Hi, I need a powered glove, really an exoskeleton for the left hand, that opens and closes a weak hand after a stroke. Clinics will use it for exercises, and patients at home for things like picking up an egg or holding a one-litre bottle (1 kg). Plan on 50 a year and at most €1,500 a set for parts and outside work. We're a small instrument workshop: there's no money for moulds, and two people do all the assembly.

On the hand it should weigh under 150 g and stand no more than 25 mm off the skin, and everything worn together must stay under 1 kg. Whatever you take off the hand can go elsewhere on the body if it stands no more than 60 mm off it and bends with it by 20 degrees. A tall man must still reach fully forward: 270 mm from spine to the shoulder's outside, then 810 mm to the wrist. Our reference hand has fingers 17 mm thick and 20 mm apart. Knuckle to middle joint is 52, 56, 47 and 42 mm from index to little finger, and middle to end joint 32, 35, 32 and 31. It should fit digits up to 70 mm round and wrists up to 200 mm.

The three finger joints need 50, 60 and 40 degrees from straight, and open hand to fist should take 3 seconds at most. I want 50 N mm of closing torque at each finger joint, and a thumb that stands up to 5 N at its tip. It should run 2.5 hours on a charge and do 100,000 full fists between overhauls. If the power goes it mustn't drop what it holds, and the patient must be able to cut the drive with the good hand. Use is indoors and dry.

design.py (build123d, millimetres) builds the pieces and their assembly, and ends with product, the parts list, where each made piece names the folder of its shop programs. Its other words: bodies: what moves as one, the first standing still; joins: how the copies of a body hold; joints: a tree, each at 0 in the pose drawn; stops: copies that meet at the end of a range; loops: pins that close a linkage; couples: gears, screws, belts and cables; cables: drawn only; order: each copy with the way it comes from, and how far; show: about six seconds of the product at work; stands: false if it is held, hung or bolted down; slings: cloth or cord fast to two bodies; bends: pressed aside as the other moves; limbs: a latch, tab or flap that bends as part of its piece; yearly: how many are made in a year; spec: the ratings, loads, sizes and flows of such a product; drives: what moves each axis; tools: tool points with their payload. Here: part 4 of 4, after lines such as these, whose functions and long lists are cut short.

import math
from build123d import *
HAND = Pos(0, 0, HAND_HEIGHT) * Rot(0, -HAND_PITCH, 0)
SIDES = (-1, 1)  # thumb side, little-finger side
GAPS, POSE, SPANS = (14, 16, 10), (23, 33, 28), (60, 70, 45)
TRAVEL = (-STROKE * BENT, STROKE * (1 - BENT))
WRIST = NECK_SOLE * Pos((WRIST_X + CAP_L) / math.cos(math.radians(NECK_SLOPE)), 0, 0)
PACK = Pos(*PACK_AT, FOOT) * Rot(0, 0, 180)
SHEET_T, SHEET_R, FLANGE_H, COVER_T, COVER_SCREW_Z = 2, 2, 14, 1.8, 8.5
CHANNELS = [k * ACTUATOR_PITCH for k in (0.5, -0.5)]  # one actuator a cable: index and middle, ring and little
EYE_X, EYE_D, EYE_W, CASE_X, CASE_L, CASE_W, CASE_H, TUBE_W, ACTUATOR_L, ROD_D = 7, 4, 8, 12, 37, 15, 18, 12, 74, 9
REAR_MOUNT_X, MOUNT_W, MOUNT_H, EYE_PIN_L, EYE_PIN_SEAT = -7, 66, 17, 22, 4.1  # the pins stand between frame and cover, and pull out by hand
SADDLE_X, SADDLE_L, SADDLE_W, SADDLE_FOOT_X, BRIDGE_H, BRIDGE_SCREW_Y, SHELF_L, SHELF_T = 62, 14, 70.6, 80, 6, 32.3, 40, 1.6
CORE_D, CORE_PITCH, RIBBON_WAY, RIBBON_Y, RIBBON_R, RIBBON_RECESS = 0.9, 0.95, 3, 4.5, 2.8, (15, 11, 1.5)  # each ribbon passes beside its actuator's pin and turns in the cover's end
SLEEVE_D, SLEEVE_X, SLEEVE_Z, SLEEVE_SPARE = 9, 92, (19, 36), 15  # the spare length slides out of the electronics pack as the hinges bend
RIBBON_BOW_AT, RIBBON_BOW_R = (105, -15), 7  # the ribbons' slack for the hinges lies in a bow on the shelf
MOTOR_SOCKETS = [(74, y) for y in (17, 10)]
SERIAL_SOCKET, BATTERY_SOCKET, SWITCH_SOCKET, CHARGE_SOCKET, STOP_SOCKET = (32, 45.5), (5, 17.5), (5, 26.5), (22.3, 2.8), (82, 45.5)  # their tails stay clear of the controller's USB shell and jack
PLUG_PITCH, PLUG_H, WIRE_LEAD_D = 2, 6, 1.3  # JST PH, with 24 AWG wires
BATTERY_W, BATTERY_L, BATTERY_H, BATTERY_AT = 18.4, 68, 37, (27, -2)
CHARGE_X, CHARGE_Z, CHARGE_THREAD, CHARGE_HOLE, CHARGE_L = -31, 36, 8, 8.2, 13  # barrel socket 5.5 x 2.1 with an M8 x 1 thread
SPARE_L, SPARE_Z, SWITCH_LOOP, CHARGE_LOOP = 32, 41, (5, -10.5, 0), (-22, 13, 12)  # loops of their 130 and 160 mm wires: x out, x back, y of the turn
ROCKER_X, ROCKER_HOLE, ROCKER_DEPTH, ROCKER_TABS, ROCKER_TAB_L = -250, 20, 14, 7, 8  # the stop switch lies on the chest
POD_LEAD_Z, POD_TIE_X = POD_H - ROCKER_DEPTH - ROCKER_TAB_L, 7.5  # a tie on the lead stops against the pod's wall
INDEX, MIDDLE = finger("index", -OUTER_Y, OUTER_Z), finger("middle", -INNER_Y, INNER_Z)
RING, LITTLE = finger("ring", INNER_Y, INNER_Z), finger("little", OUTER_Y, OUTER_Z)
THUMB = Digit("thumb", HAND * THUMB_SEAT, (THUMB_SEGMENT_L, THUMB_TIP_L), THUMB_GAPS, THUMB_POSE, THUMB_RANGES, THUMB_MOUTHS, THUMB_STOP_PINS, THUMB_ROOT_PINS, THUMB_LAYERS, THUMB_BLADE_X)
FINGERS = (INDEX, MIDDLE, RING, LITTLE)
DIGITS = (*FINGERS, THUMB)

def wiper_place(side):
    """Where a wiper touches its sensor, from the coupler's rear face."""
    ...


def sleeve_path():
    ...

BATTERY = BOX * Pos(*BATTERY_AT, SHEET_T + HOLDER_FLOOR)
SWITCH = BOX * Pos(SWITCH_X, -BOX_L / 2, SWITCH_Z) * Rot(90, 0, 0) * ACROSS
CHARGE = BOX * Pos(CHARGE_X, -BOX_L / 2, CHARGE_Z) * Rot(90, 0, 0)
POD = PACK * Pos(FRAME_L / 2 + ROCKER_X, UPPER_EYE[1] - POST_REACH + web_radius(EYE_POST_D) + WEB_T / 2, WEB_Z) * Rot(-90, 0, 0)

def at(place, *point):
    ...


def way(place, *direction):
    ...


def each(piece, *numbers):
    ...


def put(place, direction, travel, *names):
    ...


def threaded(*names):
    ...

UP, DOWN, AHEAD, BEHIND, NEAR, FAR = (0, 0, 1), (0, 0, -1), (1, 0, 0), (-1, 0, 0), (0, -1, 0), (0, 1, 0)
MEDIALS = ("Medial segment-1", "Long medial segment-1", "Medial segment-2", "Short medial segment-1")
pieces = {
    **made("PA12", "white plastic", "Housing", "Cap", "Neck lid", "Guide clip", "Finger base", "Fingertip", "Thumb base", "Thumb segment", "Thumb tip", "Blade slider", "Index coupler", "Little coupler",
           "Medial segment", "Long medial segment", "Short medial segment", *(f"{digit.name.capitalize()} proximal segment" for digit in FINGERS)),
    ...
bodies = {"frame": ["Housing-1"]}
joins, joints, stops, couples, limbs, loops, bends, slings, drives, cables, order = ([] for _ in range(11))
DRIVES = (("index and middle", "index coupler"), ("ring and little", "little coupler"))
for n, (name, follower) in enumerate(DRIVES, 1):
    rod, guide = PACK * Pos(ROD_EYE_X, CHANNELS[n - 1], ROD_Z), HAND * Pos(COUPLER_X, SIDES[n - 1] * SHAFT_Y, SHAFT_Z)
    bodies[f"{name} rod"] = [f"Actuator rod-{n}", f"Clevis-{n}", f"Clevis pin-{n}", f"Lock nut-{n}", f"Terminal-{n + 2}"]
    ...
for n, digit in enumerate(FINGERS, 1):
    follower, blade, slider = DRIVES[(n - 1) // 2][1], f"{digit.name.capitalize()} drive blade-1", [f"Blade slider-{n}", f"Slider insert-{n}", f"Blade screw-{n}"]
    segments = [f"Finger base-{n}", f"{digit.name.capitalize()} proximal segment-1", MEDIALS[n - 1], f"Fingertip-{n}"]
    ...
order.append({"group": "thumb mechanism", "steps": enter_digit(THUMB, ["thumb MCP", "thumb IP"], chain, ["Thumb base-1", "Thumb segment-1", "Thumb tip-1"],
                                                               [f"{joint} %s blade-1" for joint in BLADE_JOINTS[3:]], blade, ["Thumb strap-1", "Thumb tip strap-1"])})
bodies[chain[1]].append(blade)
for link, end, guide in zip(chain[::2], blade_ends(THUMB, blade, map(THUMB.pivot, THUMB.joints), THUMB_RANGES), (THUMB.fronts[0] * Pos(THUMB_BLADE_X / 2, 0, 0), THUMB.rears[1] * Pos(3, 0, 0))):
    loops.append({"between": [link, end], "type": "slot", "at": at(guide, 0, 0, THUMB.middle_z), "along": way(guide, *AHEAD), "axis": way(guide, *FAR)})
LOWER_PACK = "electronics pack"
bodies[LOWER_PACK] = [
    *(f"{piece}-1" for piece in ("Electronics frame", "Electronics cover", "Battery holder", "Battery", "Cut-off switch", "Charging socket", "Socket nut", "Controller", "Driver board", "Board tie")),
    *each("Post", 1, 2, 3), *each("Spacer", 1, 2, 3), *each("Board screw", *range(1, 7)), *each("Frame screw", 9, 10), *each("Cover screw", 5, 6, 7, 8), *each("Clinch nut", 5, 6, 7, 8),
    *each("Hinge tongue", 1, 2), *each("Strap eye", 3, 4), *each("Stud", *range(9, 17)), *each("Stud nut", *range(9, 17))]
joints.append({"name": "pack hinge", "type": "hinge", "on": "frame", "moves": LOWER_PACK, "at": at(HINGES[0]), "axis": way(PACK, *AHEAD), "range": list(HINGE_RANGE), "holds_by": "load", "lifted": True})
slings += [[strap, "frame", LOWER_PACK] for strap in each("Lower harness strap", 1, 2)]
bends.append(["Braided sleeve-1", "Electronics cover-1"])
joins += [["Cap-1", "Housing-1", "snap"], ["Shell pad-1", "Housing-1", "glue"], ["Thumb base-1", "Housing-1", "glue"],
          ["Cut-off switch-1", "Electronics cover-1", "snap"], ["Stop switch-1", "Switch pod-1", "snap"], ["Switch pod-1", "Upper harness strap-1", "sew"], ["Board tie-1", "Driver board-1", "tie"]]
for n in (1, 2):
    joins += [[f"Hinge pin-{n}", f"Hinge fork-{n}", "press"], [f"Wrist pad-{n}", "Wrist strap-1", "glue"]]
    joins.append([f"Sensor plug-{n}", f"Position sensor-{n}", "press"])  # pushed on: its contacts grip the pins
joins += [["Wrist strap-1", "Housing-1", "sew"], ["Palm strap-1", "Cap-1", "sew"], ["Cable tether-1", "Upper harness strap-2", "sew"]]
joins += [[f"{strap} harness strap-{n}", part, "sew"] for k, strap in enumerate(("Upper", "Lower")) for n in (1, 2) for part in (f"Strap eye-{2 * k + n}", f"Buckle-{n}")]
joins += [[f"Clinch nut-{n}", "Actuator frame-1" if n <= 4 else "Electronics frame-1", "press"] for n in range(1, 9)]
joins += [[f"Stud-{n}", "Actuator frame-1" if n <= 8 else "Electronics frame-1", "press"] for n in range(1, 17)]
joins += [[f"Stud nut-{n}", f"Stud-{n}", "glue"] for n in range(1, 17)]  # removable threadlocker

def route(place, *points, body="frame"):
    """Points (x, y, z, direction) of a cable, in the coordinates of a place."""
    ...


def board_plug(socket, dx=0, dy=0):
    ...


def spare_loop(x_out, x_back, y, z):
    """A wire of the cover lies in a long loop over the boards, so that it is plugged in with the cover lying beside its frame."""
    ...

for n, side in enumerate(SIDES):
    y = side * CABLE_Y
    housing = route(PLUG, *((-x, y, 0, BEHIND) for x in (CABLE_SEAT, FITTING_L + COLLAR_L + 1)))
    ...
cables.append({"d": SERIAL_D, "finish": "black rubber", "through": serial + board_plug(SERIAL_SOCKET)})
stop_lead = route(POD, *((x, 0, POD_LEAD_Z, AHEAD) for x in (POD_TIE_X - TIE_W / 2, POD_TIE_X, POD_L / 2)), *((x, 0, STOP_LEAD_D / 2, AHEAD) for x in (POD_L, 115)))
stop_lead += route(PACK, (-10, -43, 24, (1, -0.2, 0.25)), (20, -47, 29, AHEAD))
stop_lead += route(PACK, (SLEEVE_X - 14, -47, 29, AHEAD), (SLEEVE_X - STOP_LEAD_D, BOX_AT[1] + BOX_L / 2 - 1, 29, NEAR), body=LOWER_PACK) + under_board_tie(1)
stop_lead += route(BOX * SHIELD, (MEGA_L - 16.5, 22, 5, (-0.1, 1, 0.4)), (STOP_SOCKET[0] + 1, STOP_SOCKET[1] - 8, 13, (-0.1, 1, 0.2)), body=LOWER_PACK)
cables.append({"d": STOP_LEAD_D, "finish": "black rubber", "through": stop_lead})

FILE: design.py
for y, socket, layer in zip(CHANNELS, MOTOR_SOCKETS, (0.5, -0.5)):
    under, over = SHEET_T + MOUNT_H - RIBBON_RECESS[2] + CORE_PITCH / 2, SHEET_T + CASE_H + CORE_PITCH
    level = SLEEVE_Z[0] + CORE_PITCH / 2
    for k, colour in zip((2, 1, 0, -1, -2), ("#d8b421", "black", "#c0392b", "#6b3fa0", "#d9772b")):
        across, lift = k * CORE_PITCH, (layer + 1) * CORE_PITCH
        ribbon = route(PACK * Pos(0, y + RIBBON_Y + across, under), (CASE_X, 0, 0, BEHIND), (0.5, 0, 0, BEHIND), (0.5 - RIBBON_R, 0, RIBBON_R, UP), (0.5, 0, 2 * RIBBON_R, AHEAD), (CASE_X, 0, 2 * RIBBON_R - 1, (1, 0, -0.1)))
        ribbon += route(PACK * Pos(0, y + across, 0), (CASE_X + CASE_L, 0, over, AHEAD), (SADDLE_X, 0, level, AHEAD), (SADDLE_X + SADDLE_L + 2, 0, level, AHEAD))
        ribbon += route(PACK, (RIBBON_BOW_AT[0] - RIBBON_BOW_R, y + across, SLEEVE_Z[0] + lift, AHEAD))
        ribbon += route(PACK * Pos(across, 0, lift), *((*point, NEAR) for point in ((*RIBBON_BOW_AT, SLEEVE_Z[0]), *sleeve_path())))
        cables.append({"d": CORE_D, "finish": f"{colour} rubber", "through": ribbon + board_plug(socket, dx=k * PLUG_PITCH)})
for pole, colour in zip((-1, 0, 1), ("#c0392b", "white", "black")):
    lead = route(BATTERY, (1.4 * pole - 2, -BATTERY_L / 2, BATTERY_H - 3, NEAR), (-14, -BATTERY_L / 2 - 9 - 1.4 * pole, BATTERY_H - 0.5, BEHIND), body=LOWER_PACK)
    cables.append({"d": WIRE_LEAD_D, "finish": f"{colour} rubber", "through": lead + board_plug(BATTERY_SOCKET, dy=-pole * PLUG_PITCH)})
for pole, x, colour in zip(SIDES, (0, 5), ("black", "#c0392b")):
    pin = pole * PLUG_PITCH / 2
    cut_off = route(SWITCH, (x, 0, -15, FAR), body=LOWER_PACK) + spare_loop(*SWITCH_LOOP, SPARE_Z + pin) + board_plug(SWITCH_SOCKET, dy=pin)
    stop = route(POD, (0, pole * ROCKER_TABS / 2, POD_LEAD_Z + 1, (1, -1.5 * pole, -0.4))) + stop_lead + board_plug(STOP_SOCKET, dx=pin)
    charge = route(CHARGE, (0, 1.5 * pole, -CHARGE_L, DOWN), body=LOWER_PACK) + spare_loop(*CHARGE_LOOP, SPARE_Z + pin) + board_plug(CHARGE_SOCKET, dy=-pin)
    cables += [{"d": WIRE_LEAD_D, "finish": f"{finish} rubber", "through": through} for finish, through in (("#c0392b", cut_off), ("#c0392b", stop), (colour, charge))]

order += [
    {"group": "cap with sensors", "steps": [{"put": ["Cap-1"]}, put(HAND, DOWN, 15, *each("Position sensor", 1, 2))]},
    *({"group": f"{name} coupler with wiper", "steps": [{"put": [f"{name.capitalize()} coupler-1"]}, put(HAND, AHEAD, 15, f"Coupler bush-{n}"), put(HAND * wiper_place(side), UP, 14, f"Wiper spring-{n}"),
                                                  put(HAND * wiper_place(side), UP, 10, f"Wiper-{n}")]}
      for n, name, side in ((1, "index", -1), (2, "little", 1))),
    *({"group": f"guide {n}", "steps": [{"put": [f"Cable guide-{n}"]}, put(HAND, BEHIND, 10, f"Thread insert-{n}"), put(HAND, BEHIND, 10, f"Fitting-{n}")]} for n in (1, 2)),
    {"group": "hand unit", "steps": [
        {"put": ["Housing-1"]},
        put(HAND, AHEAD, 16, *each("Linear bearing", 1, 2)),
        *(put(HAND, UP, 70, f"@{digit.name} mechanism") for digit in FINGERS),
        put(HAND, UP, 10, *each("Small screw", *range(4, 12))),
        *(put(HAND, UP, 20, f"@{name} coupler with wiper") for name in ("index", "little")),
        put(HAND, BEHIND, 55, *each("Guide shaft", 1, 2)),
        put(HAND, UP, 15, *each("Coupler nut", 1, 3)),
        put(HAND, BEHIND, 65, *each("Terminal", 1, 2)),
        *(put(HAND, BEHIND, 40, f"@guide {n}") for n in (1, 2)),  # already threaded on its cable, with the fitting tightened
        put(HAND, DOWN, 15, "Guide clip-1"),
        put(HAND, DOWN, 10, "Small screw-3"),
        put(HAND, AHEAD, 5, *each("Coupler nut", 2, 4)),
        put(HAND, BEHIND, 25, "Sensor board-1"),
        put(HAND, BEHIND, 10, "Neck lid-1"),
        put(HAND, BEHIND, 10, *each("Small screw", 1, 2)),
        put(THUMB.fronts[0], UP, 25, "@thumb mechanism"),
        put(HAND, UP, 25, "@cap with sensors"),
        put(HAND, BEHIND, 4.5, *each("Sensor plug", 1, 2)),  # their leads were threaded out of the neck and plugged into the board before it went in
        put(HAND, DOWN, 10, "Shell pad-1"),
        threaded("Palm strap-1", "Wrist strap-1"),
        put(HAND * WRIST, DOWN, 8, *each("Wrist pad", 1, 2))]},
    {"group": "cover with switch", "steps": [{"put": ["Electronics cover-1"]}, put(PACK, NEAR, 20, "Cut-off switch-1", "Charging socket-1"), put(PACK, FAR, 14, "Socket nut-1")]},
    {"group": "pod with switch", "steps": [{"put": ["Switch pod-1"]}, put(POD, DOWN, 15, "Pod tie-1"), put(POD, UP, 25, "Stop switch-1")]},  # the tie is drawn tight outside, and pulled in with its lead
    *({"group": f"hinge {n}", "steps": [{"put": [f"Hinge fork-{n}"]}, put(PACK, NEAR, 15, f"Hinge tongue-{n}"), put(PACK, AHEAD, 22, f"Hinge pin-{n}")]} for n in (1, 2)),
    {"group": "electronics pack", "steps": [
        {"put": ["Electronics frame-1"]},
        put(PACK, UP, 10, *each("Stud", *range(9, 17))),
        *(put(PACK, direction, 4, *each("Clinch nut", n, n + 1)) for n, direction in ((5, AHEAD), (7, BEHIND))),
        put(PACK, UP, 15, *each("Post", 1, 2, 3)),
        put(PACK, UP, 15, "Battery holder-1"),
        put(PACK, DOWN, 12, *each("Frame screw", 9, 10), *each("Board screw", 1, 2, 3)),
        put(PACK, UP, 40, "Controller-1", "Battery-1"),
        put(PACK, UP, 20, *each("Spacer", 1, 2, 3)),
        put(PACK, UP, 25, "Driver board-1"),
        put(PACK, UP, 10, *each("Board screw", 4, 5, 6))]},
    {"put": ["Actuator frame-1"]},
    put(PACK, UP, 10, *each("Stud", *range(1, 9))),
    *(put(PACK, direction, 4, *each("Clinch nut", n, n + 1)) for n, direction in ((1, FAR), (3, NEAR))),
    put(PACK, UP, 20, "Saddle-1", "Guide block-1"),
    put(PACK, DOWN, 12, *each("Frame screw", *range(3, 9))),
    put(PACK, AHEAD, 10, *each("Thread insert", 3, 4)),
    put(PACK, AHEAD, 70, *each("Terminal", 3, 4)),  # soldered on its wire beforehand, as is the one at the hand
    put(PACK, AHEAD, 10, *each("Fitting", 3, 4)),
    put(PACK, BEHIND, 10, *each("Lock nut", 1, 2)),
    put(PACK, BEHIND, 8, *each("Clevis", 1, 2)),  # nut and clevis are spun on and jammed against each other, so no wire is twisted
    *({"put": [f"Actuator-{n}", f"Actuator rod-{n}"], "path": [[14 * v for v in way(PACK, *BEHIND)], [0, 0, 25]]} for n in (1, 2)),
    put(PACK, BEHIND, 55, "Rear mount-1"),
    put(PACK, DOWN, 12, *each("Frame screw", 1, 2)),
    put(PACK, UP, 25, *each("Actuator pin", 1, 2), *each("Clevis pin", 1, 2)),
    put(PACK, UP, 10, "Ribbon shelf-1"),
    put(PACK, UP, 10, "Bridge-1"),  # over the ribbons, which keep their plugs
    put(PACK, UP, 12, *each("Bridge screw", 1, 2)),
    *(put(PACK, DOWN, 15, f"@hinge {n}") for n in (1, 2)),
    put(PACK, DOWN, 10, *each("Stud nut", 1, 2, 3, 4)),
    put(PACK, UP, 45, "@electronics pack"),
    put(PACK, DOWN, 10, *each("Stud nut", 9, 10, 11, 12)),
    {"put": ["Board tie-1"], "in_place": "tied"},
    threaded("Braided sleeve-1"),
    put(PACK, UP, 30, "Actuator cover-1"),
    put(PACK, UP, 50, "@cover with switch"),
    *(put(PACK, direction, 6, *each("Cover screw", 2 * k + 1, 2 * k + 2)) for k, direction in enumerate((NEAR, FAR, BEHIND, AHEAD))),
    put(PACK, DOWN, 30, *each("Strap eye", 1, 2, 3, 4)),
    put(PACK, DOWN, 10, *each("Stud nut", 5, 6, 7, 8, 13, 14, 15, 16)),
    threaded(*each("Upper harness strap", 1, 2)),
    threaded(*each("Lower harness strap", 1, 2)),
    put(PACK, UP, 30, *each("Buckle", 1, 2)),
    put(POD, UP, 10, "@pod with switch"),
    put(HAND, UP, 50, "@hand unit"),
    {"put": [*each("Cable tie", 1, 2), "Serial tie-1"], "in_place": "tied"},
    threaded("Arm strap-1", "Cable tether-1"),  # their eyes are folded round the cables and stitched
]

PAYLOAD_KG, GRASP_N_MM, THUMB_N = 1, 50, 5
OPEN = {name: 0.95 * TRAVEL[0] for name, _ in DRIVES}
PINCH = {name: 0 for name in OPEN}
product = {
    "name": "Hand exoskeleton with sliding leaf springs",
    "yearly": 50,
    "pieces": pieces,
    "bodies": bodies,
    "joins": joins,
    "joints": joints,
    "stops": stops,
    "couples": couples,
    "limbs": limbs,
    "loops": loops,
    "bends": bends,
    "slings": slings,
    "drives": drives,
    # A one-litre bottle in the grasp, shared by the five digits. The drives close a finger joint with 50 to 65 N mm; hung on the closed digits,
    # the bottle asks up to 130 N mm of one, which the self-locking screws must hold, with 700 MPa in the blades. By friction alone it needs the wearer's own grip too.
    "tools": [{"on": segment, "at": at(digit.rears[1], digit.lengths[1] / 2, 0, 0), "payload_kg": PAYLOAD_KG / len(DIGITS)} for digit, segment in zip(DIGITS, (*MEDIALS, "Thumb tip-1"))],
    "cables": cables,
    "order": order,
    "show": [
        {"move": OPEN, "seconds": 1.1},
        {"move": PINCH, "seconds": 1.1},
        {"move": {"ring and little": TRAVEL[1]}, "seconds": 1.6},
        {"move": {"index and middle": 0.75 * TRAVEL[1]}, "seconds": 1.2},
        {"move": PINCH, "seconds": 1.6},
    ],
    "stands": False,  # worn on the hand and on the back
    "spec": {"grams": 868, "volts": 7.2, "watts": 3.6, "run_hours": 2.5,
             "work": [{"drive": drive["joint"], "by": "motor", "out": f"{digit.name} PIP", "travel": SPANS[1], "newtons": GRASP_N_MM, "rated": drive["rated"]} for drive, digit in zip(drives, (INDEX, RING))],
             "loads": [{"on": "Thumb base-1", "newtons": THUMB_N, "way": way(THUMB.fronts[-1], *UP), "at": at(THUMB.fronts[-1])}]},
}
